We are a consumer brand selling kits for home-built robots, and a contract maker will build this product for us.
We need a small tracked robot chassis, sold without controller or cells, as a base for the buyer's own electronics.

1. Volume: 50,000 a year.
2. Size and mass: within 205 x 110 x 60 mm without electronics or body shell; at most 320 g with cells.
3. Driving: carry 150 g of electronics, reach 0.2 m/s, climb a 20 degree ramp and turn on the spot.
4. Ride: sprung running gear with at least 5 mm of wheel travel, and at least 5 mm under the belly on a level floor at full load.
5. Supply: four AA cells (IEC LR6 size), 6 V, changed from outside with the shell fitted. The cover must need a screwdriver. An on-off switch is required.
6. Charging: nickel cells charge in place from our current-limited charger, which has a 3.5 x 1.35 mm barrel plug.
7. Controller: our two-channel motor driver has bare-wire terminals and allows 1.2 A in total with everything stalled.
8. Body shell: two 5 mm pegs on the centreline, 148.5 mm apart, end 33 mm above the floor and take 2.6 mm screws from below.
9. Electronics carrier: four 2.2 mm screws. Forward of the rear peg, sideways from the centreline, and height above the floor: 70.5, 20 right, 49; 72.5, 8 left, 49; 106, 17 right, 52.5; 137.5, 13.5 left, 37 mm.
10. Handling: any one sprung wheel takes an upward push of 30 N without breaking.
11. Use: dry indoor floors and carpet, with dust and fluff.

The maker is a general toy and small-appliance factory with metal pressing, turning, wire forming, die casting, plastics and rubber moulding, printing and assembly, and the usual suppliers of motors, fasteners and electrical parts.

## Design

I start with what the tracks must pull. At the mass limit the robot weighs 320 + 150 = 470 g, or 4.6 N. A 20 degree ramp takes 4.6 x sin 20 = 1.6 N, and I add 0.7 N for rolling. Turning on the spot is harder on each track. With 103 mm between the end road wheels, tracks 79 mm apart and a friction of 0.8, each track needs 0.8 x 4.6 x 103 / (4 x 79) = 1.2 N, or 1.55 N with its half of the rolling. So I want about 2 N a side in hand, at 0.2 m/s or more, from motors that together draw under 1.2 A stalled.

**Fitting motors and cells between the tracks**

Size 130 brushed motors suit this: 9,100 rpm, 1 mN m rated and 0.5 A stalled each. The obvious layout puts them across the hull, end to end, each driving its own side. With shaft ends a motor is 37.5 mm long, so two need 75 mm. Even at the full 110 mm width, the tracks leave a hull only 70 mm wide inside. I lay them lengthwise instead, side by side and 28.9 mm apart, and turn the drive through a right angle with a crown gear.

The cells lie two by two in one layer low in the hull, in a bay 107.2 mm long. Four abreast would be shorter, but they need 58 mm. At the width limit the lower hull is 60 mm inside, which leaves 1 mm a side for box walls and wheel pivots. The two-by-two bay leaves room beside it for the pivots, and the motors lie above its rear half.

**Thirty-three to one in a small case**

The sprocket carries the track's middle line at a radius of 10 mm, so 0.2 m/s is 191 rpm. I choose 18/8 x 31/8 x 30/8 = 32.7 to 1, which gives 278 rpm and 0.29 m/s at 6 V. Nickel cells give only 4.8 V, and there 40 to 1 would leave about 0.17 m/s after rolling drag. One spur stage after the crown would need 116 teeth, a wheel 58 mm across at module 0.5, and that would break through the belly. Two spur stages fit.

At 60 % efficiency the sprocket gets 1 x 32.7 x 0.6 = 19.6 mN m, or 2.0 N of pull a side. Turning takes 1.55 N of that, and the pair gives 3.9 N against 2.3 N on the ramp. At 4.8 V it is 1.6 N a side, only just the turning load, and 3.1 N for the pair; stall gives twice that.

The gears are moulded acetal. Crown and middle gear run loose on 1.5 mm steel pins, and the output gear is pressed on a 2 mm steel shaft in two long bushes of the ABS case. The same case serves both sides, unmirrored, so one set of shell moulds is enough. The price is that the gear sits at a different place on each output shaft. Each shaft therefore has a headed collar as the stop for its gear, 17.3 mm from the inner end on the right and 13.2 mm on the left.

**Springs that fit inside the arms**

Each road wheel rides on a 15 mm acetal arm that swings from 20 degrees below level to 7 above: 15 x (sin 20 + sin 7) = 7.0 mm of travel. A torsion spring of 0.7 mm wire sits in the arm's drum, so the suspension needs no height of its own. A pin on the arm meets the edges of a window in the hull side at both ends of travel.

The pivots are moulded on the hull, which saves eight axles and their fitting. A 30 N push up on a wheel drives the pin against the window with 30 x 15 / 11 = 41 N. The pivot's root then sees 30 x 19.2 - 41 x 3.5 = 433 N mm. On a 5 mm root that is 35 MPa, a thin margin under the roughly 40 MPa at which ABS yields. So the pivot is a cone, 4 mm at its tip and 5 mm at its root, with a fillet there. The arm's stub axle sees about 33 MPa, half of acetal's yield of about 65, but its sharp root still needs a fillet.

The right rear drum passes close to the gear case. Part of its rim is set back 0.8 mm, and all eight arms have the same relief so that there is only one arm shape a side.

**Tracks without an adjuster**

A sliding idler would add pieces on both sides. I let the band keep itself tight: natural rubber of 75 Shore A, moulded 362 mm long and run at 368.6, a stretch of 1.8 %. I estimate 1.4 N of tension. I draw the band as moulded, 1.3 mm inside the drums of sprocket and idler. Seventy links give a running pitch of 5.27 mm, which suits twelve teeth round the sprocket. Guide teeth run between two plain discs. The weakness is at stall, when the pull doubles to 3.9 N and the track may skip a tooth. That stays open: with all wheels up the tension falls to 0.5 N, so the skipping pull must be measured, and the band moulded shorter if it skips in a turn.

**How the pieces are made**

At 50,000 a year all the plastic pieces are injection moulded. The hull is ABS with 1.5 mm walls. Its mould opens vertically, and two slides form the sides with pivots, windows and idler axles. Sprocket, idler and road wheel have grooves between their discs, so they need slides too. The tracks are pressed in a shut mould with four outer segments and stripped off its core. Output shafts are headed from wire, contact plates stamped, and springs coiled. Motors, capacitors, switch, socket, fuse, gear pins and screws are bought.

**Door, wiring and assembly**

The battery door has flatted hinge pins that snap in only when it stands at 90 degrees, and one screw holds it shut. A resettable strap fuse is soldered on the positive tab and feeds the slide switch, since nothing else would stop the current if bare leads touched. It holds 1.2 A, above the 1.0 A of two stalled motors, and trips at 2.7 A. Warm, it holds less, so a long stall is to be tested. A switched red lead and two leads from each motor end bare in the tub for the driver, whose return is soldered to the minus tab. The charging socket is wired across the cells behind the same fuse.

Each gearbox is built on the bench, sprocket included, then dropped into the hull from above, its shaft passing down a notch in the side. Two screws hold it, so a worn gearbox lifts out once its track is off and its leads are freed. Before that go contact plates, fuse, switch and socket, then arms with their springs already wound, and wheels. The tracks are stretched on next, then the door is fitted; the buyer adds the cells.

**Check against the brief**

- Volume: met in principle; every process suits 50,000 a year.
- Size: met. 185.5 mm long, about 97 wide with play, and 54 high with the arms fully down, within 205 x 110 x 60.
- Mass: met. The budget is 166 g plus 4 x 23 g of cells, 258 g; my piece-by-piece estimate is nearer 276 g, of 320 allowed.
- Speed: met on the level with fresh alkaline cells, to be tested with nickel cells. At 6 V it is 0.29 m/s at 9,100 rpm. If that is the motor's no-load speed, rolling drag of 0.35 N a side against 3.9 N at stall takes off 9 %, which leaves 0.27. Nickel cells at 4.8 V give 0.29 x 4.8 / 6 = 0.23 m/s free, and 0.21 after the same drag against 3.1 N at stall. A further loss of about 0.15 V would use up what is to spare, so it must be measured with driver and fuse in circuit.
- Ramp and turning: met on torque: at 4.8 V each side stalls at 3.1 N, against 1.55 N turning and 1.15 N on the ramp; grip to be tested.
- Wheel travel: met, 7.0 mm against 5. At full load the rear wheels have only about 3 mm of it left upward.
- Belly clearance: to be tested. I expect about 6 mm at the tail, which carries the motors. With a rear arm on its upper stop it is 3 mm at that wheel.
- Cells, cover and switch: met. The largest LR6 cells take 29 x 101 mm of the 29.8 x 107.2 mm bay; the door's screw and the switch are reached from below. The open door yields if it is forced past its stop; whether it recovers is to be tested.
- Charging: met for nickel cells if the charger keeps within the socket's 1 A, which the brand must confirm, but safety with alkaline cells is missed. Nothing stops a user from charging them, so the instructions must warn of it. That isn't enough: before release the socket needs a charge control that refuses alkaline cells, to be worked out and tested with part-used ones too. The model doesn't have this control yet.
- Driver: met on current, 2 x 0.5 = 1.0 A stalled of 1.2 A. A bare minus lead for its terminals isn't in the model yet and must be added.
- Shell and carrier: met with the belly 8.5 mm off the floor; at full load the tail and its posts sit about 2.5 mm lower. Whether the heights count loaded is to be asked of the brand.
- 30 N on a sprung wheel: to be tested, with the pivot root and the arm's stop pin as the critical sections. On the outer rim, 4.6 mm further out, the push gives the root (433 + 138) / 12.3 = 46 MPa, above yield, so it must be made thicker. The same push on a sprocket would bend its 2 mm shaft: 30 x 14.2 / 0.785 = 540 MPa on the left. A 2.5 mm shaft would see 278 MPa; that change is still to be made.
- Dust and fluff: to be tested. The gears run greased in a closed room without seals, and the motor's sleeve has open vents.

design.py (build123d, millimetres) builds the pieces and their assembly, and ends with product, the parts list, where each made piece names the folder of its shop programs. Its other words: bodies: what moves as one, the first standing still; joins: how the copies of a body hold; joints: a tree, each at 0 in the pose drawn; after: joints that move first; holds_by: the pair that keeps a setting, or hand, or load; lifted: off the floor for this move; flexible: thin and springy; stops: copies that meet at the end of a range; couples: gears, screws, belts and cables; rolls: how it runs on the floor; springs: their two ends; cables: drawn only; order: each copy with the way it comes from, and how far; show: about six seconds of the product at work; set: formed after fitting; comes_out: pulls right out; along: threaded on before the wire is fixed; bends: pressed aside as the other moves; in_place: wound, tied or threaded where it sits; yearly: how many are made in a year; spec: the ratings, loads, sizes and flows of such a product; turn: leaves its place by turning; drives: what moves each axis; tools: tool points with their payload. Part 1 of 2:

FILE: design.py
"""Tracked robot chassis: an open hull, two geared 130 motors, eight sprung road wheels and two rubber tracks.

x runs from the tail to the nose, y to the left, z up. Pieces that turn about y are built about their own z.
"""
import math

from build123d import *


DRAFT = 0.6  # degrees, on every moulded face that lies along its pull
LEAN = math.tan(math.radians(DRAFT))
ON_BASE = (Align.CENTER, Align.CENTER, Align.MIN)
HANGING = (Align.CENTER, Align.CENTER, Align.MAX)
SIDES = {"right": -1, "left": 1}

# Hull
WALL = 1.5
HULL_HALF, KEEL_HALF = 29.5, 24.5  # half widths above and below the shelves
BELLY, SHELF, RIM = 8.5, 24, 46
FLOOR = BELLY + WALL
SKY = 60  # above all of the hull
TAIL, KEEL_REAR, KEEL_FRONT, CHIN, NOSE = (0, 29.5), (24, BELLY), (159, BELLY), (179, SHELF), (183.5, 36)
RIM_LINE = [(169, RIM), (7.5, RIM), (2, 40), (1.7, 32), (0.3, 32)]  # from the nose back to the tail's lip
NOTCH_WIDE, NOTCH_LOW, NOTCH_BED = 7, 35, 2.3  # lets the output shaft down through the side
RIB, RIB_BLEND = 1, 1.2
BODY_POSTS, BODY_POST_D, BODY_POST_TOP = (16, 164.5), 8, 37  # for 2.6 screws from below
BODY_POST_BORE, BODY_POST_HOLE, BODY_POST_WEB = 5.2, 2.8, 31.5
GUSSET_TOP, GUSSET_SPAN = 27, 14
BOARD_POSTS = [(86.5, -20, 49), (88.5, 8, 49), (122, -17, 52.5), (153.5, 13.5, 37)]  # x, y, top
BOARD_POST_D, BOARD_PILOT, BOARD_PILOT_DEEP = 4.4, 1.8, 14
SHELF_RIBS = [(17.5, 33.5), (65, 36), (88, 27)]  # x, top
RIB_FOOT = FLOOR - 0.5  # ribs and posts start inside the floor
FLOOR_RIB_X, FLOOR_RIB_TOP, SPACER_RIB_TOP = 128, 14, 33
SHELF_SOCKET = (120, -25.5, 30)  # x, y, top
EJECTOR_D, EJECTOR_DEEP = 4, 0.2
SHELF_EJECTORS = (84, 92.5, 113, 131.5, 152, 159.5)

# Running gear
TRACK_Y = 39.5
SPROCKET_AT, IDLER_AT = (26.5, 29.5), (174, 29.5)
DRUM_R, STAR_R, STAR_TEETH = 9.5, 11.3, 12
STAR_FACE, STAR_THICK = 7, 1.1
STAR_TIP, STAR_FLANK, STAR_ROOT_R = 0.7, 32, 1.2  # a tooth's land; degrees between its flank and the middle of the gap
DISC_GAP, DISC_THICK = 1.2, 1.3
RIVET_CIRCLE, RIVET_D = 7.3, 0.8
WHEEL_R, WHEEL_LIP_R, WHEEL_DISH_R, WHEEL_LIP = 11.3, 10.2, 8.9, 0.8
WHEEL_IN, WHEEL_OUT, WHEEL_GROOVE, WHEEL_WEB, WHEEL_HUB_END = 7.2, 8.5, 1.15, 2.8, 5.8  # from the track's middle
AXLE_D, AXLE_TIP_D = 4, 3.86  # halfway along, and at the drafted tip
PLAY = 0.25  # between two mouldings that run on each other
IDLER_HUB_END = 4.8
BAND, PAD_HIGH, LINKS = 1, 1, 70
# Rubber of 75 Shore A, moulded 362 long and stretched to 368.6: about 1.4 N of tension, 0.5 N with all wheels up
TRACK_GRIP = 1.3  # the band is drawn as moulded, so far inside the drums of sprocket and idler
BAND_HALF, LUG_HALF, TRACK_HALF = 5.7, 7.1, 8
PAD, PAD_Y = (3.5, 4.5), 2.9
TRACK_SLOT, TRACK_SLOT_Y, TRACK_EYE = (1.2, 3.8), 2.7, (1.8, 1)
LUG, LUG_RISE, LUG_PIN_D, LUG_PIN_PITCH = (3.4, 1.5), 0.9, 0.9, 2.4
GUIDE, GUIDE_HIGH = (2.2, 1.4), 2.2

# Suspension
PIVOT_FIRST, PIVOT_PITCH, STATIONS, PIVOT_Z = 33, 34.5, 4, 17
PIVOTS = [PIVOT_FIRST + k * PIVOT_PITCH for k in range(STATIONS)]
PIVOT_ROOT, PIVOT_LONG = 20.3, 9.6
PIVOT_D, PIVOT_ROOT_D, PIVOT_FILLET = 4, 5, 0.4
THRUST_PLATE, THRUST_ABOVE, THRUST_RIB = (7.4, 2), 3.5, 2.2
ARM_LONG, ARM_LOW, ARM_HIGH = 15, -20, 7  # 7 mm at the wheel
ARM_REST = math.degrees(math.asin((WHEEL_R + BAND + PAD_HIGH - PIVOT_Z) / ARM_LONG))
ARM_REAR = 1
ARM_ANGLES = [ARM_REAR] + [ARM_REST] * (STATIONS - 1)
ARM_DRUM_D, ARM_POCKET_D, ARM_SLEEVE_D, ARM_HUB_D, ARM_END_D = 10.6, 8.8, 6.9, 7.6, 6.4
ARM_HOOD, ARM_POCKET_END, ARM_BACK, ARM_FACE = 1.15, 6.6, 7.6, 11  # outward from the pivot's root
ARM_SHOULDER = 1.2
ARM_RELIEF, ARM_RELIEF_FROM = 0.8, 80  # a quarter of the drum's rim, from this angle on, is set back to swing clear of the gear case
STOP_R, STOP_D, STOP_END = 11, 3, -1.8  # the pin reaches inward past the pivot's root, and well past the spring's leg
SILL = STOP_R * math.sin(math.radians(ARM_LOW)) - STOP_D / 2  # the window's two stops, from the pivot
LINTEL = STOP_R * math.sin(math.radians(ARM_HIGH)) + STOP_D / 2
WINDOW_HALF, WINDOW_FRONT, WINDOW_LOW = 5.7, 13, -6.1
FOOT_NOTCH_X, FOOT_NOTCH_R, FOOT_LEAD_IN = -5.2, 1.3, 0.5  # the round corner of the window, where the spring's foot stands
SPRING_WIRE, SPRING_R, SPRING_TURNS, SPRING_PITCH = 0.7, 3.9, 3, 0.76
SPRING_START, SPRING_LEG, SPRING_FOOT_ANGLE = 0.55, 11.3, 18
SPRING_FREE_AT = -36  # arm angle at which the spring is slack
PARK_LONG, PARK_RAMP = 2.5, 1.2  # the edge in the drum that keeps the spring wound while the arm is off the hull

# Gear train, about the output axis
MODULE, PRESSURE, SHIFT, BACKLASH = 0.5, 20, 0.3, 0.1
PINION_TEETH, CROWN_TEETH, MIDDLE_TEETH, OUTPUT_TEETH = 8, 18, 31, 30
MOTOR_PINION_TIP = 2.5
RATIO = CROWN_TEETH * MIDDLE_TEETH * OUTPUT_TEETH / PINION_TEETH**3
CROWN_AT = Vector(15.5, 11)
OUTPUT_SPAN, CROWN_SPAN = (MODULE * (PINION_TEETH + teeth) / 2 for teeth in (OUTPUT_TEETH, MIDDLE_TEETH))
MIDDLE_ANGLE = math.degrees(math.atan2(CROWN_AT.Y, CROWN_AT.X) + math.acos((OUTPUT_SPAN**2 + CROWN_AT.length**2 - CROWN_SPAN**2) / (2 * OUTPUT_SPAN * CROWN_AT.length)))
MIDDLE_AT = Vector(OUTPUT_SPAN, 0).rotate(Axis.Z, MIDDLE_ANGLE)
CROWN_RING, CROWN_TOOTH = (4.35, 5.15), (0.36, 1)  # radii; tooth width at tip and root
CROWN_TIP_Z, CROWN_ROOT_Z, CROWN_BACK_Z, CROWN_HUB_Z = -1.7, -2.7, -3.8, -0.2  # from the case's seam
MIDDLE_Z, MIDDLE_PINION_Z, GEAR_END_Z = (-6.6, -4.4), 0.9, -7
OUTPUT_Z, OUTPUT_HUB_Z = (-2.2, 0.6), (-4, 2.4)  # alike from both ends
GEAR_HUB_D, OUTPUT_HUB_D, OUTPUT_WEB_D, OUTPUT_WEB_SUNK, END_PLAY = 3.4, 4.8, 11.2, 0.6, 0.15
GATE_FLAT_X, GATE_FLAT_HIGH = 4.75, 0.7  # a flat on the crown's rim keeps the stump of its gate clear of the case
PINION_LONG, PINION_SEAT, PINION_VENT = 6, 5.5, 1.2  # the motor's shaft is pressed home to the end of the seat
PIN_D, PIN_LONG, PIN_Z = 1.5, 12, -9
PIN_PRESS, PIN_SEAT, GEAR_BORE = 1.48, 1.52, 1.6  # tight in the wide shell, located in the narrow one, running in the gears
SHAFT_D, SHAFT_LONG, SHAFT_FROM, SHAFT_POINT, SHAFT_GRIP, BUSH_BORE = 2, 42, 1.5, 0.3, 0.03, 2.1
COLLAR_D, COLLAR_LONG, COLLAR_SINK = 3.2, 0.8, 0.9  # the output gear is pressed up to this collar, which sinks in its hub
GEAR_KNURL, SPROCKET_KNURL = 4.2, (35, 41)

# Gear case; both are alike, with the narrow shell on the right
SEAMS = {"right": -17.3, "left": 11.6}
CASE_WALL, NARROW, WIDE = 1.2, 4.1, 8.7
LOBES = [(Vector(0, 0), 8.15), (MIDDLE_AT, 8.4), (CROWN_AT, 6.6)]  # the room round each gear
CASE_FLOOR, MOTOR_X, MOTOR_PLAY = -0.8, 27.2, 0.2
CASE_BOSSES = [(24.2, 19.8), (-6.2, 9.2), (22.5, 0.4)]  # the last stands inside, under the motor pinion
HEAD_BOSS_D, THREAD_BOSS_D, SPIGOT_D, CASE_SCREW_SEAT = 5.4, 4.2, 3.2, 2
THREAD_BOSS_LONG, CASE_PILOT_DEEP = (8.1, 6.6), 5.5
BUSH_D, BUSH_LONG, PIN_BOSS_OUT, SLEEVE_EDGE = 4.1, 5, 2.5, 0.7
EARS = [(8, 3.3, NARROW + 3.5), (22, 6.8, -WIDE - 3.2)]  # x, top face, screw's distance from the seam
EAR_WIDE, EAR_THICK, EAR_POST_D = 6.4, 1.5, 4.6
VENT, VENT_X, VENT_Y = (6, 2), 38.5, 3.5

# Motor, size 130
CAN_D, CAN_FLATS, CAN_LONG, CAN_CAP = 20.1, 15.1, 25, 5
MOTOR_BOSS_D, MOTOR_BOSS_H, MOTOR_SHAFT_D, MOTOR_SHAFT_LONG = 6.1, 1.6, 2, 9
BELL_BOSS_D, BELL_BOSS_H, BELL_BOSS_FLAT = 10, 2.3, 8.9  # the end bell's boss, as on the FA-130
TAG, TAG_X, TAG_BACK, TAG_OUT = (0.3, 2), 5.8, 21.5, 9.9
CAPACITOR_D, CAPACITOR_THICK, CAPACITOR_BACK, CAPACITOR_OUT, CAPACITOR_LEG = 5, 1.8, 29.2, 9.3, 0.5
MOTOR_RPM, MOTOR_RATED, MOTOR_STALL, EFFICIENCY = 9100, 0.001, 0.002, 0.6  # at 6 V, N m

# Battery bay for four IEC LR6 cells, and its door
BAY_REAR, BAY_FRONT, BAY_HALF, BAY_TOP, BOX_WALL = 37.5, 144.7, 14.9, 25.1, 1.3
BOX_TOP = BAY_TOP + BOX_WALL
BOX_HOLES, BOX_HOLE_D = [(53.5, -8.5), (53.5, 8.5), (130, 8), (133.5, -9)], 4.8
BOX_EJECTORS, BOX_EJECTOR_Y, BOX_EJECTOR_D = (105.5, 141), 12, 5.8
BOX_RIDGES, RIDGE_X, RIDGE_LONG = (-13.4, -2.9, 2.9, 13.4), 91.5, 13.5
CELL_D, CELL_LONG, CELL_GRAMS, CELL_Y, CELL_Z = 14.3, 50.3, 23, 7.6, 17.7
PLATE_T, PLATE_WIDE, PLATE_BELOW, PLATE_ABOVE, BUTTON_D, BUTTON_H = 0.3, 10, 5, 7.2, 2, 0.8
BRIDGE_WIDE, PLATE_CORNER, TAB_CORNER = 2 * CELL_Y + PLATE_WIDE, 1, 0.2
TAB_WIDE, TAB_LONG, TAB_BEND_R, TAB_SLOT = 2.6, 4.4, 0.3, (1, 3)
RAIL_GROOVE, RAIL_LIP, RAIL_GRIP, RAIL_LONG = 0.5, 1.2, 1, 12  # each plate slides in behind two lips that cover its edges
CELL_SPRING_D, CELL_SPRING_WIRE, CELL_SPRING_FREE = 4.8, 0.5, 9
CELL_SPRING_LONG = BAY_FRONT - BAY_REAR - 2 * PLATE_T - BUTTON_H - 2 * CELL_LONG
DOOR_REAR, DOOR_HALF, DOOR_NECK, DOOR_NECK_HALF, DOOR_GAP, DOOR_NOTCH = 36.4, 15.7, 5.5, 14.6, 0.25, 5.3
DOOR_TAB_X, DOOR_TAB, DOOR_RIB_H, DOOR_RIB_Y, DOOR_RIB_X = 95.5, (4, 2), 0.5, 5, (62, 93, 127)
DOOR_RIB, DOOR_EJECTORS, DOOR_EJECTOR_Y = 0.9, (42, 66, 89, 122, 141.5), 11
HINGE_X, HINGE_Z, HINGE_D, HINGE_FLATS, HINGE_HALF, HINGE_ARCH, DOOR_OPEN = 150, 10.85, 2.4, 1.5, 19, 17.4, 145
JAW_THROAT, JAW_WIDE, JAW_SLIT, JAW_TIP, JAW_ROOT = 1.2, 0.9, 0.8, 17.7, 22.8  # the flats of each hinge pin snap in past a tongue in the floor
WELL_FRONT = HINGE_X + (HINGE_Z - BELLY) * math.tan(math.radians(DOOR_OPEN / 2))  # this edge stops the open door
LUG_X, DOOR_LUG_D, DOOR_LUG_TOP, DOOR_SCREW_SEAT, LUG_BOSS_TOP = 30, 7, 11.7, 10.3, 18
DOOR_BOSS_D, NAIL_ROOM = 5.8, 1.3  # the lug's recess runs on behind it, so that a nail gets under its rim

# Switch, socket and fuse
SWITCH_X, SWITCH_Z, SWITCH_HOLES, SWITCH_EARS, SWITCH_SHEET = 153, 17, 15.5, 19.5, 0.4
SWITCH_BODY, SWITCH_BASE, SWITCH_LUG_PITCH, SWITCH_LUG_H = (10.6, 5.6, 4.2), 1, 3.3, 2.8
KNOB, KNOB_LONG, SWITCH_TRAVEL, SWITCH_BOSS = 3, 8, 3, 4
SOCKET_FACE, SOCKET_Y, SOCKET_TOP = 2, -17.6, 40.3  # takes a 3.5 x 1.35 barrel plug
SOCKET_WIDE, SOCKET_HIGH, SOCKET_LONG, SOCKET_BLOCK, SOCKET_AXIS = 5.2, 7.3, 13, 2.5, 4.3
SOCKET_MOUTH, SOCKET_PIN, SOCKET_DEEP, SOCKET_TAGS, SOCKET_TAG_H = 4, 1.3, 9, (7.5, 12.5), 3.2
FUSE_STRAP, FUSE_BODY, FUSE_X = (22, 4, 0.2), (11, 5, 0.8), 136.8  # its insulated body lies over the hole in the battery box

# Screws, all cutting their own thread
SCREW_D, SCREW_LONG, WASHER_D, PILOT, PILOT_DEEP = 2, 6, 5.2, 1.55, 7
SMALL_SCREW_D, SMALL_PILOT = 1.7, 1.35


def post(x, y, foot, top, d, mode=Mode.ADD):
    """A drafted round post, d across at its top."""
    with Locations((x, y, foot)):
        Cone(d / 2 + LEAN * (top - foot), d / 2, top - foot, align=ON_BASE, mode=mode)


def block(x, y, foot, top, long, wide, mode=Mode.ADD, blend=0):
    """A drafted block, long x wide at its top; blend rounds its two upper ends."""
    spread = 2 * LEAN * (top - foot)
    with BuildPart() as upright:
        with BuildSketch():
            Rectangle(long + spread, wide + spread)
        extrude(amount=top - foot, taper=DRAFT)
        if blend:
            fillet(upright.edges().group_by(Axis.Z)[-1].sort_by(SortBy.LENGTH)[:2], blend)
    add(Pos(x, y, foot) * upright.part, mode=mode)


def rod(x, y, foot, top, d, mode=Mode.ADD):
    """A plain cylinder: a pin or a short seat."""
    with Locations((x, y, min(foot, top))):
        Cylinder(d / 2, abs(top - foot), align=ON_BASE, mode=mode)


def pilot(x, y, mouth, end, d, mode=Mode.SUBTRACT):
    """A drafted hole from mouth to end, d across halfway down."""
    deep = abs(mouth - end)
    radii = [d / 2 + way * LEAN * (end - mouth) / 2 for way in (1, -1)]
    with Locations((x, y, min(mouth, end))):
        Cone(*radii, deep, align=ON_BASE, mode=mode)


def turned(points, mode=Mode.ADD):
    """Revolves an outline of (radius, z) points about z."""
    with BuildSketch(Plane.XZ) as outline:
        Polygon(*points, align=None)
    revolve(outline.sketch, Axis.Z, mode=mode)


def outward(side, x, y, z):
    """A place on one side (-1 right, 1 left) whose z points away from the hull."""
    return Pos(x, side * y, z) * Rot(-90 * side, 0, 0)


def across(x, y, z):
    """A place whose x points forward, y up and z to the right."""
    return Pos(x, y, z) * Rot(90, 0, 0)


def ear_places():
    """x, y and top face of the four gearbox ears, in the hull."""
    return [(SPROCKET_AT[0] + x, seam - out, SPROCKET_AT[1] + top) for seam in SEAMS.values() for x, top, out in EARS]


def tab_places():
    """x and y of the slots for the tabs of the bridge, the plus terminal and the minus terminal."""
    return [(BAY_REAR + TAB_SLOT[0] / 2, 0), *[(BAY_FRONT - TAB_SLOT[0] / 2, side * CELL_Y) for side in SIDES.values()]]


# ---------------------------------------------------------------- hull


def hull_room(wall):
    """What lies deeper than wall inside the hull's bottom, ends and sides; open to the top."""
    overhang = (NOSE[0] - CHIN[0]) / (NOSE[1] - CHIN[1]) * (SKY - NOSE[1])
    upper, lower = HULL_HALF - wall, KEEL_HALF - wall
    half = [(lower - LEAN * (SHELF - BELLY), BELLY), (lower, SHELF + wall), (upper - LEAN * (RIM - SHELF - wall), SHELF + wall), (upper + LEAN * (SKY - RIM), SKY)]
    with BuildPart() as room:
        with BuildSketch(Plane.XZ):
            Polygon(TAIL, KEEL_REAR, KEEL_FRONT, CHIN, (NOSE[0] + overhang, SKY), (TAIL[0] - 0.5, SKY), align=None)
            offset(amount=-wall, kind=Kind.INTERSECTION)
        extrude(amount=2 * HULL_HALF, both=True)
        with BuildSketch(Plane.YZ):
            Polygon(*half, *[(-y, z) for y, z in reversed(half)], align=None)
        extrude(amount=2 * NOSE[0], both=True, mode=Mode.INTERSECT)
    return room.part


def hull_windows(side):
    """The openings through which the arms reach their pivots. Sill and lintel stop each arm's pin; the notch leads the spring's foot in and seats it."""
    deep = KEEL_HALF + 0.5 - PIVOT_ROOT
    notch = (FOOT_NOTCH_X, WINDOW_LOW + FOOT_NOTCH_R)
    with BuildPart() as window:
        with BuildSketch(Plane.XY.offset(deep)) as mouth:
            Polygon((FOOT_NOTCH_X, WINDOW_LOW), (WINDOW_HALF, WINDOW_LOW), (WINDOW_HALF, SILL), (WINDOW_FRONT, SILL), (WINDOW_FRONT, LINTEL),
                    (WINDOW_HALF, LINTEL), (WINDOW_HALF, WINDOW_HALF), (-WINDOW_HALF, WINDOW_HALF), (-WINDOW_HALF, notch[1]), align=None)
            offset(amount=LEAN * WALL, kind=Kind.INTERSECTION)
        extrude([-face for face in mouth.sketch.faces()], deep, taper=DRAFT)
        pilot(*notch, deep, 0, 2 * FOOT_NOTCH_R + 0.04, Mode.ADD)
        with Locations((*notch, deep)):
            Cone(FOOT_NOTCH_R - 0.1, FOOT_NOTCH_R + 2 * FOOT_LEAD_IN, 1.3, align=HANGING)
    with BuildPart() as windows:
        with Locations(*[outward(-1, x, PIVOT_ROOT, PIVOT_Z) for x in PIVOTS]):
            add(window.part)
        if side > 0:
            mirror(about=Plane.XZ, mode=Mode.REPLACE)
    return windows.part


def lug_recess(foot, top, wider):
    """The shape of the recess for the door's lug and a finger nail, grown by wider."""
    with BuildSketch(Plane.XY.offset(foot)) as outline:
        with Locations((LUG_X - NAIL_ROOM / 2, 0)):
            SlotCenterToCenter(NAIL_ROOM, DOOR_LUG_D + 2 * (wider + LEAN * (top - foot)))
    extrude(outline.sketch, top - foot, taper=DRAFT)


def battery_box():
    """The battery box and the switch's platform, with a collar over the door's seat and pads over its tabs, pins and lug."""
    rear, front, half = BAY_REAR - BOX_WALL, BAY_FRONT + BOX_WALL, BAY_HALF + BOX_WALL
    well_front, collar = WELL_FRONT + BOX_WALL, DOOR_GAP + BOX_WALL
    with BuildPart() as box:
        block((rear + front) / 2, 0, RIB_FOOT, BOX_TOP, front - rear, 2 * half)
        fillet(box.edges().group_by(Axis.Z)[-1].filter_by(Axis.X), 1)
        with Locations(*[(RIDGE_X, y + side, BOX_TOP - 0.5) for y in BOX_RIDGES for side in SIDES.values()]):
            Box(RIDGE_LONG, 0.9, 1.1, align=ON_BASE)
        block((BAY_FRONT + well_front) / 2, 0, RIB_FOOT, SWITCH_Z, well_front - BAY_FRONT, 2 * half + 0.6)
        block((DOOR_REAR - collar + well_front) / 2, 0, RIB_FOOT, FLOOR + WALL, well_front - DOOR_REAR + collar, 2 * (DOOR_HALF + collar))
        block(DOOR_TAB_X, 0, RIB_FOOT, FLOOR + WALL, DOOR_TAB[0] + 2 * collar, 2 * (DOOR_HALF + DOOR_TAB[1] + collar))
        with Locations((HINGE_X, 0, RIB_FOOT)):
            Box(2 * HINGE_D, 2 * HINGE_ARCH, HINGE_Z + 2.5 - RIB_FOOT, align=ON_BASE)
        lug_recess(RIB_FOOT, DOOR_LUG_TOP + BOX_WALL, collar)
        block((LUG_X + BAY_REAR) / 2, 0, RIB_FOOT, DOOR_LUG_TOP + BOX_WALL, BAY_REAR - LUG_X, DOOR_LUG_D + 2 * collar - 1)
        post(LUG_X, 0, RIB_FOOT, LUG_BOSS_TOP, EAR_POST_D)
    return box.part


def pivot_plates():
    """Each pivot grows from a thrust plate that a rib ties to the battery box, and a step to the window's floor."""
    with BuildPart() as plate:
        block(0, PIVOT_ROOT + 0.2 - THRUST_PLATE[1] / 2, RIB_FOOT, PIVOT_Z + THRUST_ABOVE, *THRUST_PLATE)
        block(0, (BAY_HALF + PIVOT_ROOT) / 2, RIB_FOOT, PIVOT_Z + THRUST_ABOVE - 0.3, THRUST_RIB, PIVOT_ROOT - BAY_HALF - 0.8)
        block(FOOT_NOTCH_X / 2, (PIVOT_ROOT + KEEL_HALF) / 2 + 0.3, RIB_FOOT, PIVOT_Z + WINDOW_LOW + 0.3, 2 * THRUST_RIB - FOOT_NOTCH_X, KEEL_HALF - PIVOT_ROOT)
    with BuildPart() as plates:
        with Locations(*[(x, 0, 0) for x in PIVOTS]):
            add(plate.part)
        block((PIVOT_FIRST + BAY_REAR) / 2 - 0.6, BAY_HALF + 0.4, RIB_FOOT, PIVOT_Z + PIVOT_ROOT_D / 2, BAY_REAR - PIVOT_FIRST + 1, WALL)
        block(FLOOR_RIB_X, (BAY_HALF + KEEL_HALF) / 2, RIB_FOOT, FLOOR_RIB_TOP, RIB, KEEL_HALF - BAY_HALF)
        mirror(about=Plane.XZ)
    return plates.part


def tall_posts():
    with BuildPart() as posts:
        for x, way in zip(BODY_POSTS, (-1, 1)):
            post(x, 0, BELLY, BODY_POST_TOP, BODY_POST_D)
            block(x, 0, BELLY, GUSSET_TOP, RIB, GUSSET_SPAN, blend=RIB_BLEND)
            block(x + way * GUSSET_SPAN / 4, 0, BELLY, GUSSET_TOP, GUSSET_SPAN / 2, RIB, blend=RIB_BLEND)
        for x, y, top in BOARD_POSTS:
            post(x, y, RIB_FOOT, top, BOARD_POST_D)
        x, y, _ = BOARD_POSTS[0]
        block(x, y, RIB_FOOT, SHELF, 2.4, 8)
        x, y, _ = BOARD_POSTS[2]  # the tallest has four ribs
        block(x, y, RIB_FOOT, RIM, 7, RIB, blend=RIB_BLEND)
        block(x, y, RIB_FOOT, RIM, RIB, 7, blend=RIB_BLEND)
        x, y, _ = BOARD_POSTS[3]  # a rib ties the foremost to the battery box
        block((x + BAY_FRONT) / 2, y, RIB_FOOT, BAY_TOP, x - BAY_FRONT - 1, RIB)
    return posts.part


def gearbox_seats():
    """A post under each ear, a cradle under each inner bush, and the ribs beside and between the motors."""
    sleeve = CAN_FLATS / 2 + MOTOR_PLAY + CASE_WALL + 0.4
    with BuildPart() as seats:
        for x, y, top in ear_places():
            post(x, y, RIB_FOOT, top - EAR_THICK, EAR_POST_D)
            if abs(y) > PIVOT_ROOT:
                block(x, math.copysign(abs(y) + HULL_HALF, y) / 2, SHELF, top - EAR_THICK - 0.5, 2, HULL_HALF - abs(y))
        for y in (SEAMS["right"] + WIDE + 1.1, SEAMS["left"] - NARROW - 1.1):
            block(SPROCKET_AT[0], y, BELLY, SPROCKET_AT[1] - 0.5, BUSH_D + 3, 1.2)
            with Locations(across(SPROCKET_AT[0], y, SPROCKET_AT[1])):
                Cylinder(BUSH_D / 2 + 0.15, 2, mode=Mode.SUBTRACT)
        for side in SIDES.values():
            for x, top in SHELF_RIBS:
                inner = sleeve - SEAMS["right"] if side < 0 and top > NOTCH_LOW else KEEL_HALF - 1
                block(x, side * (inner + HULL_HALF) / 2, SHELF, top, RIB, HULL_HALF - inner)
        block(SHELF_RIBS[1][0], sum(SEAMS.values()) / 2, BAY_TOP, SPACER_RIB_TOP, RIB, SEAMS["left"] - SEAMS["right"] - 2 * sleeve)
        block(*SHELF_SOCKET[:2], SHELF, SHELF_SOCKET[2], 4.4, 5.6)
    return seats.part


def socket_cradle():
    """Two cheeks with gussets, and a back that takes the plug's push."""
    with BuildPart() as cradle:
        block(SOCKET_FACE + 4.2, SOCKET_Y, BELLY, SOCKET_TOP - 1, 9.4, SOCKET_WIDE + 2.4)
        block(SOCKET_FACE + SOCKET_LONG / 2 + 1.3, SOCKET_Y, BELLY, SOCKET_TOP - SOCKET_AXIS, SOCKET_LONG, SOCKET_WIDE + 2.2)
        block(SOCKET_FACE + 3.5, SOCKET_Y, BELLY, SOCKET_TOP - SOCKET_AXIS + 1.5, RIB, SOCKET_WIDE + 6.4, blend=1.8)
    return cradle.part


def hull_fittings():
    """All that stands in the tub, trimmed to the middle of its walls."""
    with BuildPart() as fittings:
        add([battery_box(), pivot_plates(), tall_posts(), gearbox_seats(), socket_cradle()])
        add(hull_room(WALL / 2), mode=Mode.INTERSECT)
    return fittings.part


def plate_rails():
    """The lips at both ends of the bay that keep the contact plates against the walls. A cell's pip passes between them."""
    plates = [(BAY_REAR, 0, BRIDGE_WIDE), *[(BAY_FRONT, side * CELL_Y, PLATE_WIDE) for side in SIDES.values()]]
    with BuildPart() as rails:
        with BuildSketch(Plane.XY.offset(BAY_TOP)):
            with Locations((BAY_REAR, 0), (BAY_FRONT, 0)):
                Rectangle(2 * (RAIL_GROOVE + RAIL_LIP), 2 * (BAY_HALF + BOX_WALL))
        extrude(amount=-RAIL_LONG, taper=DRAFT)
        chamfer(rails.edges().group_by(Axis.Z)[0].filter_by(Axis.Y), 0.4)  # leads the cell's shoulder in
        for x, y, wide in plates:
            block(x, y, BELLY, BAY_TOP, 2 * RAIL_GROOVE, wide + 2 * PLAY, Mode.SUBTRACT)
            block(x, y, BELLY, BAY_TOP, CELL_D, wide - 2 * RAIL_GRIP, Mode.SUBTRACT)
    return rails.part


def hull_underside():
    """All that is hollowed from below: battery bay, switch well, the door's seat and the body posts' bores."""
    under = BELLY - 1
    middle = (BAY_REAR + BAY_FRONT) / 2
    seat_rear = DOOR_REAR - DOOR_GAP
    with BuildPart() as hollows:
        block(middle, 0, under, BAY_TOP, BAY_FRONT - BAY_REAR, 2 * BAY_HALF)
        # a ridge between the two rows of cells, deeper beside each cell's middle
        with BuildSketch(Plane.XZ):
            low, high = BAY_TOP - 5.2, BAY_TOP - 2.5
            crests = [(middle + side * CELL_LONG / 2 + dx, z) for side in (-1, 1) for dx, z in ((-17, high), (-13, low), (13, low), (17, high))]
            Polygon((BAY_REAR + 7, BAY_TOP + 1), (BAY_REAR + 7.5, high), *crests, (BAY_FRONT - 7.5, high), (BAY_FRONT - 7, BAY_TOP + 1), align=None)
        ridge = extrude(amount=RIB, both=True, mode=Mode.PRIVATE)
        with BuildSketch(Plane.YZ):
            Polygon((-0.45, low - 1), (0.45, low - 1), (0.6, BAY_TOP + 1), (-0.6, BAY_TOP + 1), align=None)
        add(ridge & extrude(amount=NOSE[0], mode=Mode.PRIVATE), mode=Mode.SUBTRACT)
        add(plate_rails(), mode=Mode.SUBTRACT)

        well_rear = BAY_FRONT + BOX_WALL + 0.3
        block((well_rear + WELL_FRONT - 0.2) / 2, 0, under, SWITCH_Z - WALL, WELL_FRONT - well_rear - 0.2, 2 * BAY_HALF)
        for side in SIDES.values():
            rod(SWITCH_X, side * SWITCH_HOLES / 2, SWITCH_Z - SWITCH_BOSS, SWITCH_Z, THREAD_BOSS_D, Mode.SUBTRACT)
        with Locations((seat_rear, 0, under)):
            Box(WELL_FRONT - seat_rear, 2 * (DOOR_HALF + DOOR_GAP), FLOOR - under, align=(Align.MIN, Align.CENTER, Align.MIN))
        with Locations((DOOR_TAB_X, 0, under)):
            Box(DOOR_TAB[0] + 2 * DOOR_GAP, 2 * (DOOR_HALF + DOOR_TAB[1] + DOOR_GAP), FLOOR - under, align=ON_BASE)
        lug_recess(under, DOOR_LUG_TOP, DOOR_GAP)
        with Locations((LUG_X, 0, under)):
            Box(BAY_REAR - LUG_X, DOOR_LUG_D - 1 + 2 * DOOR_GAP, FLOOR - under, align=(Align.MIN, Align.CENTER, Align.MIN))
        with BuildSketch(Plane.XZ):  # arches over the hinge pins
            with Locations((HINGE_X, HINGE_Z)):
                Circle((HINGE_D + PLAY) / 2)
                Rectangle(HINGE_D + PLAY, HINGE_Z - under, align=(Align.CENTER, Align.MAX))
        extrude(amount=HINGE_ARCH, both=True)
        with Locations((HINGE_X - (HINGE_D + PLAY) / 2, 0, under)):  # frees the tips of the hinge's tongues
            Box((HINGE_D + PLAY + JAW_THROAT) / 2 + JAW_WIDE + JAW_SLIT, 2 * JAW_TIP, FLOOR + 0.2 - under, align=(Align.MIN, Align.CENTER, Align.MIN))
        for x in BODY_POSTS:
            post(x, 0, under, BODY_POST_WEB, BODY_POST_BORE)
    return hollows.part


def hinge_jaws():
    """The lead-in, throat and seat of each hinge pin. A slit makes the front jaw a tongue; the rear jaw is solid, as the open door bears on it."""
    throat = JAW_THROAT / 2
    with BuildPart() as gaps:
        with BuildSketch(Plane.XZ.offset(JAW_TIP)):
            with Locations((HINGE_X, HINGE_Z)):
                Circle((HINGE_D + PLAY) / 2)
            with Locations((HINGE_X, BELLY)):
                flank = [(throat + 0.35, 0), (throat, 0.6), (throat, WALL)]
                Polygon(*flank, *[(-x, z) for x, z in reversed(flank)], align=None)
                with Locations((throat + JAW_WIDE, 0)):
                    Rectangle(JAW_SLIT, WALL, align=Align.MIN)
        extrude(amount=JAW_ROOT - JAW_TIP)
        mirror(about=Plane.XZ)
    return gaps.part


def hull_pockets():
    """All that is sunk or pierced from above."""
    with BuildPart() as pockets:
        for x in BODY_POSTS:
            pilot(x, 0, BODY_POST_TOP, BODY_POST_WEB + WALL, BODY_POST_BORE, Mode.ADD)
            rod(x, 0, BODY_POST_WEB, BODY_POST_WEB + WALL, BODY_POST_HOLE)
        for x, y, top in BOARD_POSTS:
            pilot(x, y, top, top - BOARD_PILOT_DEEP, BOARD_PILOT, Mode.ADD)
        for x, y, top in ear_places():
            pilot(x, y, top - EAR_THICK, top - PILOT_DEEP, PILOT, Mode.ADD)
        pilot(LUG_X, 0, LUG_BOSS_TOP, DOOR_LUG_TOP, PILOT, Mode.ADD)
        for x, y in BOX_HOLES:
            rod(x, y, BAY_TOP, BOX_TOP, BOX_HOLE_D)
        with Locations(*[(x, y, BAY_TOP) for x, y in tab_places()]):
            Box(*TAB_SLOT, BOX_WALL, align=ON_BASE)
        with Locations((SWITCH_X, 0, SWITCH_Z)):
            Box(KNOB + 1, KNOB + SWITCH_TRAVEL + 1, WALL, align=HANGING)
        add(hinge_jaws())
        with BuildSketch(Plane.XY.offset(SOCKET_TOP + 1)):  # the socket's bed and the hollow under it
            with Locations((SOCKET_FACE + SOCKET_LONG / 2 - 1, SOCKET_Y)):
                Rectangle(SOCKET_LONG + 2.3, SOCKET_WIDE + 0.25)
        extrude(amount=-SOCKET_HIGH - 1, taper=DRAFT)
        with BuildSketch(Plane.XY.offset(SOCKET_TOP - SOCKET_HIGH)):
            with Locations((SOCKET_FACE + (SOCKET_LONG + SOCKET_BLOCK) / 2, SOCKET_Y)):
                Rectangle(SOCKET_LONG - SOCKET_BLOCK, SOCKET_WIDE)
        add(extrude(amount=BELLY - SOCKET_TOP + SOCKET_HIGH, taper=DRAFT, mode=Mode.PRIVATE) & hull_room(WALL))
        with Locations(SHELF_SOCKET):
            Box(2.4, 3.4, 2.8, align=HANGING)
        with BuildSketch(Plane.XZ) as notch:  # lets the output shaft down through the side, into a bed
            with Locations(SPROCKET_AT):
                low, top = NOTCH_LOW - SPROCKET_AT[1], RIM + 1 - SPROCKET_AT[1]
                flank = [(NOTCH_BED / 2, 0), (NOTCH_BED / 2 + 0.1, 2), (NOTCH_WIDE / 2 - 0.2, low), (NOTCH_WIDE / 2, top)]
                Polygon(*flank, *[(-x, z) for x, z in reversed(flank)], align=None)
                Circle(flank[0][0])
        for side in SIDES.values():
            extrude(Pos(0, side * (HULL_HALF - WALL / 2)) * notch.sketch, WALL, both=True)
            pilot(SWITCH_X, side * SWITCH_HOLES / 2, SWITCH_Z, SWITCH_Z - SWITCH_BOSS, SMALL_PILOT, Mode.ADD)
            with Locations(*[(x, side * (KEEL_HALF + 0.9), SHELF + WALL) for x in SHELF_EJECTORS]):
                Cylinder(EJECTOR_D / 2, EJECTOR_DEEP, align=HANGING)
            with Locations(*[(x, side * BOX_EJECTOR_Y, BOX_TOP) for x in BOX_EJECTORS]):
                Cylinder(BOX_EJECTOR_D / 2, EJECTOR_DEEP, align=HANGING)
    return pockets.part


def stub_axle(foot, tip, d):
    """A drafted stub, d across at its tip, with a lead-in and a pilot for the screw that keeps its wheel on."""
    with BuildPart() as stub:
        post(0, 0, foot, tip, d)
        chamfer(stub.edges().group_by(Axis.Z)[-1], 0.2)
        pilot(0, 0, tip, tip - PILOT_DEEP, PILOT)
    return stub.part


def pivot():
    """An arm's pivot, thickest and filleted where it is bent most."""
    root = PIVOT_ROOT_D / 2
    with BuildPart() as stub:
        with BuildSketch(Plane.XZ) as section:
            Polygon((0, -1), (root + 0.5, -1), (root + 0.5, 0), (root, 0), (PIVOT_D / 2, PIVOT_LONG), (0, PIVOT_LONG), align=None)
            fillet(section.vertices().group_by(Axis.Y)[1].sort_by(Axis.X)[0], PIVOT_FILLET)
        revolve(axis=Axis.Z)
        chamfer(stub.edges().group_by(Axis.Z)[-1], 0.2)
        pilot(0, 0, PIVOT_LONG, PIVOT_LONG - PILOT_DEEP, PILOT)
    return stub.part


def make_hull():
    with BuildPart() as idler_axle:
        post(0, 0, HULL_HALF - TRACK_Y, -STAR_FACE - PLAY, AXLE_D + 1.6)
        add(stub_axle(-STAR_FACE - PLAY, IDLER_HUB_END + PLAY, AXLE_TIP_D))
    with BuildPart() as hull:
        with BuildSketch(Plane.XZ):
            Polygon(TAIL, KEEL_REAR, KEEL_FRONT, CHIN, NOSE, *RIM_LINE, align=None)
        extrude(amount=HULL_HALF, both=True)
        with BuildSketch(Plane.YZ):  # the step under each shelf
            Polygon((KEEL_HALF, 0), (HULL_HALF + 1, 0), (HULL_HALF + 1, SHELF + LEAN), (KEEL_HALF, SHELF - LEAN * (HULL_HALF - KEEL_HALF)), align=None)
            mirror(about=Plane.YZ)
        extrude(amount=NOSE[0], mode=Mode.SUBTRACT)
        add(hull_room(WALL), mode=Mode.SUBTRACT)
        add(hull_fittings())
        add([hull_underside(), hull_windows(-1), hull_windows(1)], mode=Mode.SUBTRACT)
        add(hull_pockets(), mode=Mode.SUBTRACT)
        with Locations(*[outward(side, x, PIVOT_ROOT, PIVOT_Z) for side in SIDES.values() for x in PIVOTS]):
            add(pivot())
        with Locations(*[outward(side, IDLER_AT[0], TRACK_Y, IDLER_AT[1]) for side in SIDES.values()]):
            add(idler_axle.part)
    return hull.part


def make_door():
    """Its origin lies on the hinge axis."""
    face, back = BELLY - HINGE_Z, FLOOR - HINGE_Z
    rear, lug = DOOR_REAR - HINGE_X, LUG_X - HINGE_X
    with BuildPart() as door:
        with BuildSketch(Plane.XY.offset(face)):
            edge = [(rear, DOOR_HALF), (-DOOR_NECK, DOOR_HALF), (-DOOR_NECK, DOOR_NECK_HALF), (0, DOOR_NECK_HALF)]
            Polygon(*[(x, -y) for x, y in edge], *reversed(edge), align=None)
            with Locations((DOOR_TAB_X - HINGE_X, 0)):
                RectangleRounded(DOOR_TAB[0], 2 * (DOOR_HALF + DOOR_TAB[1]), 1)
            with Locations(((lug + rear) / 2, 0)):
                Rectangle(rear - lug, DOOR_LUG_D - 1)
            with Locations((lug, 0)):
                Circle(DOOR_LUG_D / 2)
            Rectangle(2 * DOOR_NOTCH, KNOB + SWITCH_TRAVEL + 1, mode=Mode.SUBTRACT)  # clears the switch's knob as the door opens
        extrude(amount=WALL)
        with BuildSketch(Plane.XY.offset(back)):
            with Locations(*[((BAY_REAR + BAY_FRONT) / 2 - HINGE_X, side * y) for side in SIDES.values() for y in (DOOR_RIB_Y, DOOR_NECK_HALF - DOOR_RIB / 2)]):
                Rectangle(BAY_FRONT - BAY_REAR - 2, DOOR_RIB)
            with Locations(*[(x - HINGE_X, 0) for x in (BAY_REAR + 1 + DOOR_RIB / 2, *DOOR_RIB_X)]):
                Rectangle(DOOR_RIB, 2 * DOOR_NECK_HALF)
        extrude(amount=DOOR_RIB_H)
        with Locations(*[(x - HINGE_X, side * DOOR_EJECTOR_Y, back) for x in DOOR_EJECTORS for side in SIDES.values()]):
            Cylinder(EJECTOR_D / 2, EJECTOR_DEEP, align=HANGING, mode=Mode.SUBTRACT)
        post(lug, 0, back, DOOR_LUG_TOP - HINGE_Z, DOOR_BOSS_D)
        rod(lug, 0, face, DOOR_SCREW_SEAT - HINGE_Z, 4.1, Mode.SUBTRACT)
        rod(lug, 0, face, 1, SCREW_D + 0.3, Mode.SUBTRACT)
        for side in SIDES.values():
            with Locations((0, side * (DOOR_NECK_HALF - 1.5), face)):
                Box(HINGE_D, 3, HINGE_FLATS / 2 - face, align=ON_BASE)
            with BuildSketch(Plane.XZ.offset(-side * (DOOR_NECK_HALF + HINGE_HALF) / 2)):
                Circle(HINGE_D / 2)
                Rectangle(HINGE_D, HINGE_FLATS, mode=Mode.INTERSECT)
            extrude(amount=(HINGE_HALF - DOOR_NECK_HALF) / 2, both=True)
    return door.part


# ---------------------------------------------------------------- suspension and running gear


def foot_gap():
    """The gap in an arm's drum through which the spring's foot comes out. With the arm at its lowest, or off the hull, the foot is
    parked on the gap's edge; a ramp winds the spring up to that edge as it is pushed in, so arm and spring go on as one."""
    edge, parked = SPRING_R + SPRING_WIRE / 2, SPRING_FOOT_ANGLE - 90 - ARM_LOW
    floor = SPRING_START + SPRING_TURNS * SPRING_PITCH + SPRING_WIRE / 2 + PLAY  # keeps the coil from sliding outward
    with BuildPart() as gap:
        for z, turn in ((ARM_HOOD - 0.1, ARM_LOW - SPRING_FREE_AT + 4), (ARM_HOOD + PARK_RAMP, 0), (floor, 0)):
            with BuildSketch(Plane.XY.offset(z)):
                face = [Vector(point).rotate(Axis.Z, turn) for point in ((edge, 0), (edge, -PARK_LONG), (7, -PARK_LONG))]
                Polygon((0, 0), (1, -7.5), *reversed(face), rotation=parked, align=None)
        loft(ruled=True)
        rod(0, 0, 0, floor, ARM_SLEEVE_D + 0.6, Mode.SUBTRACT)
    return gap.part


def make_right_arm():
    """Its origin is the pivot's root; x points to the wheel and z outward."""
    collar = TRACK_Y - WHEEL_IN - PLAY / 2 - PIVOT_ROOT
    tip = TRACK_Y + WHEEL_HUB_END + PLAY / 2 - PIVOT_ROOT
    drum, pocket, sleeve, bore, hub = ARM_DRUM_D / 2, ARM_POCKET_D / 2, ARM_SLEEVE_D / 2, (PIVOT_D + PLAY) / 2, ARM_HUB_D / 2
    with BuildPart() as arm:
        with BuildSketch(Plane.XY.offset(ARM_BACK)):
            Circle(hub)
            with Locations((ARM_LONG, 0)):
                Circle(ARM_END_D / 2)
            Polygon((0, -hub), (ARM_LONG, -ARM_END_D / 2), (ARM_LONG, ARM_END_D / 2), (0, hub), align=None)
        extrude(amount=ARM_FACE - ARM_BACK, taper=1)
        turned([(0, END_PLAY), (sleeve - 0.07, END_PLAY), (sleeve, ARM_POCKET_END), (pocket - 0.06, ARM_POCKET_END), (pocket, ARM_HOOD),
                (drum - 0.07, ARM_HOOD), (drum, ARM_BACK), (drum - ARM_SHOULDER, ARM_BACK + ARM_SHOULDER), (0, ARM_BACK + ARM_SHOULDER)])
        add(foot_gap(), mode=Mode.SUBTRACT)
        with BuildSketch(Plane.XY.offset(ARM_HOOD)):  # relief for the gear case
            Rectangle(ARM_DRUM_D, ARM_DRUM_D, rotation=ARM_RELIEF_FROM, align=Align.MIN)
            Circle(SPRING_R, mode=Mode.SUBTRACT)
        extrude(amount=ARM_RELIEF, mode=Mode.SUBTRACT)
        with Locations(Pos(0, 0, ARM_BACK) * Rot(180, 0, 0)):  # stop pin and its web
            post(STOP_R, 0, 0, ARM_BACK - STOP_END, STOP_D - LEAN * (ARM_BACK - 2 * STOP_END))
            block((pocket + 0.3 + STOP_R) / 2, 0, 0, ARM_BACK - ARM_HOOD, STOP_R - pocket - 0.3, 1.2)
        chamfer(arm.edges().group_by(Axis.Z)[0], 0.3)
        rod(ARM_LONG, 0, ARM_FACE, collar, ARM_END_D - 0.4)
        with Locations((ARM_LONG, 0)):
            add(stub_axle(collar, tip, AXLE_TIP_D))
        pilot(ARM_LONG, 0, ARM_BACK, tip - PILOT_DEEP - 3, 1.9)  # cores the axle's root from behind
        seat = PIVOT_LONG - PLAY
        mouth = (PIVOT_ROOT_D + PLAY) / 2
        turned([(0, 0), (mouth + 0.2, 0), (mouth - 0.02, 0.4), (bore, seat), (WASHER_D / 2 + PLAY, seat), (WASHER_D / 2 + PLAY, ARM_FACE), (0, ARM_FACE)], Mode.SUBTRACT)
    return arm.part


def make_left_arm():
    with BuildPart() as arm:
        add(mirror(make_right_arm(), Plane.XZ, mode=Mode.PRIVATE))
    return arm.part


def spring_layout(arm_angle):
    """Polar angle at which the long leg leaves the coil, degrees of coil, and the length of the foot."""
    leaves = arm_angle + math.degrees(math.asin((SPRING_R + (STOP_D + SPRING_WIRE) / 2) / STOP_R)) - 90
    foot_angle = math.radians(SPRING_FOOT_ANGLE)
    foot = (-WINDOW_LOW - (SPRING_R + SPRING_WIRE / 2) * math.cos(foot_angle)) / math.sin(foot_angle)
    return leaves, 360 * SPRING_TURNS + leaves + 90 - SPRING_FOOT_ANGLE, foot


def spring_ends(arm_angle):
    """Tip and root of the long leg, then root and tip of the foot, for a right-side spring."""
    leaves, coil, foot = spring_layout(arm_angle)
    leg_root = Vector(SPRING_R, 0, SPRING_START).rotate(Axis.Z, leaves)
    foot_root = Vector(SPRING_R, 0, SPRING_START + SPRING_PITCH * coil / 360).rotate(Axis.Z, leaves - coil)
    return leg_root + Vector(0, SPRING_LEG).rotate(Axis.Z, leaves), leg_root, foot_root, foot_root - Vector(0, foot).rotate(Axis.Z, leaves - coil)


def arm_spring(arm_angle, side):
    """Torsion spring as fitted: its long leg presses the arm's pin down, its foot bears on the window's floor."""
    leaves, coil, _ = spring_layout(arm_angle)
    leg_tip, leg_root, foot_root, foot_tip = spring_ends(arm_angle)
    helix = Edge.make_helix(SPRING_PITCH, SPRING_PITCH * coil / 360, SPRING_R, (0, 0, SPRING_START), lefthand=True).rotate(Axis.Z, leaves)
    with BuildPart() as spring:
        with BuildLine() as wire:
            Line(leg_tip, leg_root)
            add(helix)
            Line(foot_root, foot_tip)
        with BuildSketch(Plane(leg_tip, z_dir=leg_root - leg_tip)):
            Circle(SPRING_WIRE / 2)
        sweep(path=wire.wire(), is_frenet=True, transition=Transition.TRANSFORMED)
        if side > 0:
            mirror(about=Plane.XZ, mode=Mode.REPLACE)
    return spring.part


def make_right_spring():
    return arm_spring(ARM_REST, -1)


def make_left_spring():
    return arm_spring(ARM_REST, 1)


def make_right_rear_spring():
    return arm_spring(ARM_REAR, -1)


def make_left_rear_spring():
    return arm_spring(ARM_REAR, 1)


def axle_bore(inner, outer):
    """The running bore of a wheel, with a lead-in at its inner end."""
    bore = (AXLE_TIP_D + PLAY) / 2
    turned([(0, inner), (bore + 0.45, inner), (bore + LEAN * (outer - inner), inner + 0.3), (bore, outer), (0, outer)], Mode.SUBTRACT)

def make_road_wheel():
    """Twin dished rims; the origin lies in the groove for the track's guide teeth."""
    lip, hub, flare = WHEEL_OUT - WHEEL_LIP, 3.3, WHEEL_GROOVE + 0.35
    with BuildPart() as wheel:
        with BuildSketch(Plane.XZ) as section:
            Polygon((0, WHEEL_HUB_END), (hub - 0.15, WHEEL_HUB_END), (hub - 0.1, WHEEL_WEB + 0.8), (4.15, WHEEL_WEB + 0.8), (4.2, WHEEL_WEB),
                    (WHEEL_DISH_R - 0.15, WHEEL_WEB), (WHEEL_DISH_R, WHEEL_OUT), (WHEEL_LIP_R, WHEEL_OUT), (WHEEL_LIP_R + 0.05, lip), (WHEEL_R, lip),
                    (WHEEL_R, flare), (hub + 0.2, WHEEL_GROOVE), (hub + 0.2, -WHEEL_GROOVE), (WHEEL_R, -flare), (WHEEL_R, -WHEEL_IN),
                    (WHEEL_R - 1.8, -WHEEL_IN), (WHEEL_R - 1.9, -WHEEL_WEB), (hub + 0.3, -WHEEL_WEB), (hub + 0.2, -WHEEL_IN), (0, -WHEEL_IN), align=None)
            fillet([v for v in section.vertices() if v.X > WHEEL_DISH_R - 1 and abs(abs(v.Y) - WHEEL_WEB) < 0.01], 0.9)
        revolve(axis=Axis.Z)
        axle_bore(-WHEEL_IN, WHEEL_HUB_END)
    return wheel.part


def star_wheel(hub):
    """What sprocket and idler share: two toothed discs for the track's lugs, two plain ones beside its guide teeth."""
    back, disc = STAR_FACE - STAR_THICK, DISC_GAP + DISC_THICK
    half = [(hub, DISC_GAP - 0.15), (DRUM_R, DISC_GAP + 0.1), (DRUM_R, disc - 0.1), (hub, disc + 0.15),
            (hub, back - 0.3), (DRUM_R - 0.2, back), (STAR_R, back), (STAR_R, STAR_FACE), (0, STAR_FACE)]
    tip, floor = Vector(STAR_R, -STAR_TIP / 2).rotate(Axis.Z, 180 / STAR_TEETH), DRUM_R - 0.05
    flank = [(x, tip.Y + (x - tip.X) * math.tan(math.radians(STAR_FLANK))) for x in (floor, STAR_R + 0.05)]
    with BuildSketch() as gap:
        Polygon(*[(x, -y) for x, y in flank], *reversed(flank), align=None)
        fillet(gap.vertices().group_by(Axis.X)[0], STAR_ROOT_R)
    with BuildPart() as star:
        turned([(r, -z) for r, z in reversed(half)] + half)
        with BuildSketch(Plane.XY.offset(back - 0.5), Plane.XY.offset(-STAR_FACE)):
            with PolarLocations(0, STAR_TEETH):
                add(gap.sketch)
        extrude(amount=STAR_THICK + 0.5, mode=Mode.SUBTRACT)
        with Locations((0, 0, STAR_FACE)), PolarLocations(RIVET_CIRCLE, STAR_TEETH, 180 / STAR_TEETH):
            Cone(RIVET_D / 2, RIVET_D / 4, 0.25, align=ON_BASE)
    return star.part


def make_sprocket():
    hub, inner, bore = 2.7, HULL_HALF + 0.5 - TRACK_Y, (SHAFT_D - SHAFT_GRIP) / 2
    shaft_end = SHAFT_FROM + SHAFT_LONG - TRACK_Y
    with BuildPart() as sprocket:
        add(star_wheel(hub))
        rod(0, 0, inner, -STAR_FACE, 2 * hub)
        turned([(0, STAR_FACE), (5.4, STAR_FACE), (5.2, STAR_FACE + 0.4), (2.8, STAR_FACE + 0.4), (2.6, STAR_FACE + 1), (0, STAR_FACE + 1)])  # hub cap
        with Locations((0, 0, STAR_FACE + 0.4)), PolarLocations(3.8, 8):
            Cone(0.6, 0.45, 0.5, align=ON_BASE)  # bolt heads
        turned([(0, inner), (bore + 0.45, inner), (bore + 0.15, inner + 0.4), (bore + 0.08, shaft_end - 7.3), (bore, shaft_end - 7), (bore, shaft_end), (0, shaft_end)], Mode.SUBTRACT)
    return sprocket.part


def make_idler():
    with BuildPart() as idler:
        add(star_wheel(4.1))
        turned([(0, STAR_FACE), (5.1, STAR_FACE), (4.8, STAR_FACE + 0.5), (0, STAR_FACE + 0.5)])
        rod(0, 0, IDLER_HUB_END, STAR_FACE + 0.5, WASHER_D + 1.1, Mode.SUBTRACT)
        axle_bore(-STAR_FACE, IDLER_HUB_END)
    return idler.part


def wheel_centres():
    return [Vector(x, PIVOT_Z) + Vector(ARM_LONG, 0).rotate(Axis.Z, angle) for x, angle in zip(PIVOTS, ARM_ANGLES)]


def track_wraps():
    """Centre, radius, and the polar angles at which the track meets and leaves each wheel that bends it."""
    rear, second, _, front = wheel_centres()
    drum = DRUM_R - TRACK_GRIP
    wheels = [(Vector(SPROCKET_AT), drum), (rear, WHEEL_R), (second, WHEEL_R), (front, WHEEL_R), (Vector(IDLER_AT), drum)]
    leaves = [math.degrees(math.atan2((b - a).Y, (b - a).X) - math.acos((ra - rb) / (b - a).length)) for (a, ra), (b, rb) in zip(wheels, wheels[1:] + wheels[:1])]
    return [(centre, r, leaves[k - 1], leaves[k - 1] + (leaves[k] - leaves[k - 1]) % 360) for k, (centre, r) in enumerate(wheels)]


def track_line(height):
    """The closed line that lies so high above the track's inner face. It starts where the track meets the sprocket."""
    arcs = [[centre + Vector(r + height, 0).rotate(Axis.Z, a) for a in (start, (start + end) / 2, end)] for centre, r, start, end in track_wraps()]
    with BuildLine() as line:
        for arc, following in zip(arcs, arcs[1:] + arcs[:1]):
            ThreePointArc(*arc)
            Line(arc[2], following[0])
    return line.wire()


def track_runs():
    """Lengths of the band's middle line, in turn round a wheel and straight on to the next."""
    wraps = track_wraps()
    return [length for (a, ra, start, end), (b, rb, _, _) in zip(wraps, wraps[1:] + wraps[:1])
            for length in ((ra + BAND / 2) * math.radians(end - start), math.sqrt((b - a).length ** 2 - (ra - rb) ** 2))]


def track_place(link):
    """The place of a link on the track's inner face; its x points outward and its y along the track."""
    runs, wraps = track_runs(), track_wraps()
    along, k = link * sum(runs) / LINKS, 0
    while along > runs[k]:
        along, k = along - runs[k], k + 1
    centre, r, start, end = wraps[k // 2]
    if k % 2:
        return Pos(centre) * Rot(0, 0, end) * Pos(r, along)
    return Pos(centre) * Rot(0, 0, start + math.degrees(along / (r + BAND / 2))) * Pos(r, 0)


def star_angle(wrap):
    """How sprocket (wrap 0) or idler (wrap 4) is turned to take the link in the middle of its wrap."""
    runs = track_runs()
    link = round((sum(runs[: 2 * wrap]) + runs[2 * wrap] / 2) / sum(runs) * LINKS)
    seen = track_place(link).position - track_wraps()[wrap][0]
    return math.degrees(math.atan2(seen.Y, seen.X))


def make_track():
    """Its lugs and guide teeth lie at the slots between the pads."""
    with BuildPart() as pads:
        with Locations(*[(BAND / 2, 0, side * PAD_Y) for side in SIDES.values()]):
            Box(BAND / 2 + PAD_HIGH, *PAD, align=(Align.MIN, Align.CENTER, Align.CENTER))
    with BuildPart() as link:
        with BuildSketch(Plane.XY.offset(BAND_HALF - 0.3)):
            with Locations((LUG_RISE, 0)):
                SlotOverall(*LUG, rotation=90)
        extrude(amount=LUG_HALF - BAND_HALF + 0.3)
        with Locations(*[(LUG_RISE, side * LUG_PIN_PITCH / 2, LUG_HALF) for side in SIDES.values()]):
            Cylinder(LUG_PIN_D / 2, TRACK_HALF - LUG_HALF, align=ON_BASE)
        mirror(about=Plane.XY)
        with BuildSketch():
            Polygon((BAND / 2, -GUIDE[0] / 2), (BAND / 2, GUIDE[0] / 2), (-GUIDE_HIGH, GUIDE[0] / 4), (-GUIDE_HIGH, -GUIDE[0] / 4), align=None)
        extrude(amount=GUIDE[1] / 2, both=True)
    on_links = [track_place(k) for k in range(LINKS)]
    between = [track_place(k + 0.5) for k in range(LINKS)]
    with BuildPart() as track:
        with BuildSketch():
            add(Face(track_line(BAND)))
            add(Face(track_line(0)), mode=Mode.SUBTRACT)
        extrude(amount=BAND_HALF, both=True)
        with Locations(*[place * Pos(BAND / 2, 0, side * TRACK_SLOT_Y) for place in on_links for side in SIDES.values()]):
            Box(2 * BAND, *TRACK_SLOT, mode=Mode.SUBTRACT)
        with Locations(*[place * Pos(BAND / 2, 0) for place in between]):
            Box(2 * BAND, *TRACK_EYE, mode=Mode.SUBTRACT)
        add([place * solid for places, feature in ((on_links, link), (between, pads)) for place in places for solid in feature.solids()])
    return track.part


# ---------------------------------------------------------------- gearbox


def teeth(count, tip=None):
    """Involute outline with a tooth on +x. Pinions are shifted out; wheels are shifted in and give the backlash."""
    shift, thinned, dedendum = (SHIFT, 0, 1.15) if count == PINION_TEETH else (-SHIFT, BACKLASH, 1.25)
    pitch, pressure = MODULE * count / 2, math.radians(PRESSURE)
    base, root = pitch * math.cos(pressure), pitch - MODULE * (dedendum - shift)
    tip = tip or pitch + MODULE * (1 + shift)

    def point(r, tooth, hand):
        roll = math.acos(min(1, base / r))
        half = (MODULE * (math.pi / 2 + 2 * shift * math.tan(pressure)) - thinned) / (2 * pitch) + math.tan(pressure) - pressure - math.tan(roll) + roll
        return Vector(r, 0).rotate(Axis.Z, 360 * tooth / count + hand * math.degrees(half))

    radii = (base, base + 0.4 * (tip - base), tip)
    with BuildSketch() as outline:
        with BuildLine():
            for k in range(count):
                ThreePointArc(*[point(r, k, -1) for r in radii])
                Line(point(tip, k, -1), point(tip, k, 1))
                ThreePointArc(*[point(r, k, 1) for r in reversed(radii)])
                Polyline(point(base, k, 1), point(root, k, 1), point(root, k + 1, -1), point(base, k + 1, -1))
        make_face()
    return outline.sketch


def toothed(count, foot, top, tip=None):
    extrude(Pos(0, 0, foot) * teeth(count, tip), top - foot, dir=(0, 0, 1))


def bored(foot, top, d):
    """A through bore with a lead-in at both ends."""
    turned([(0, foot), (d / 2 + 0.15, foot), (d / 2, foot + 0.3), (d / 2, top - 0.3), (d / 2 + 0.15, top), (0, top)], Mode.SUBTRACT)


def make_motor_pinion():
    bore, vent = (MOTOR_SHAFT_D - 0.04) / 2, PINION_VENT / 2
    with BuildPart() as pinion:
        toothed(PINION_TEETH, 0, PINION_LONG, MOTOR_PINION_TIP)
        turned([(0, 0), (bore + 0.15, 0), (bore, 0.3), (bore, PINION_SEAT), (vent, PINION_SEAT), (vent, PINION_LONG), (0, PINION_LONG)], Mode.SUBTRACT)
    return pinion.part
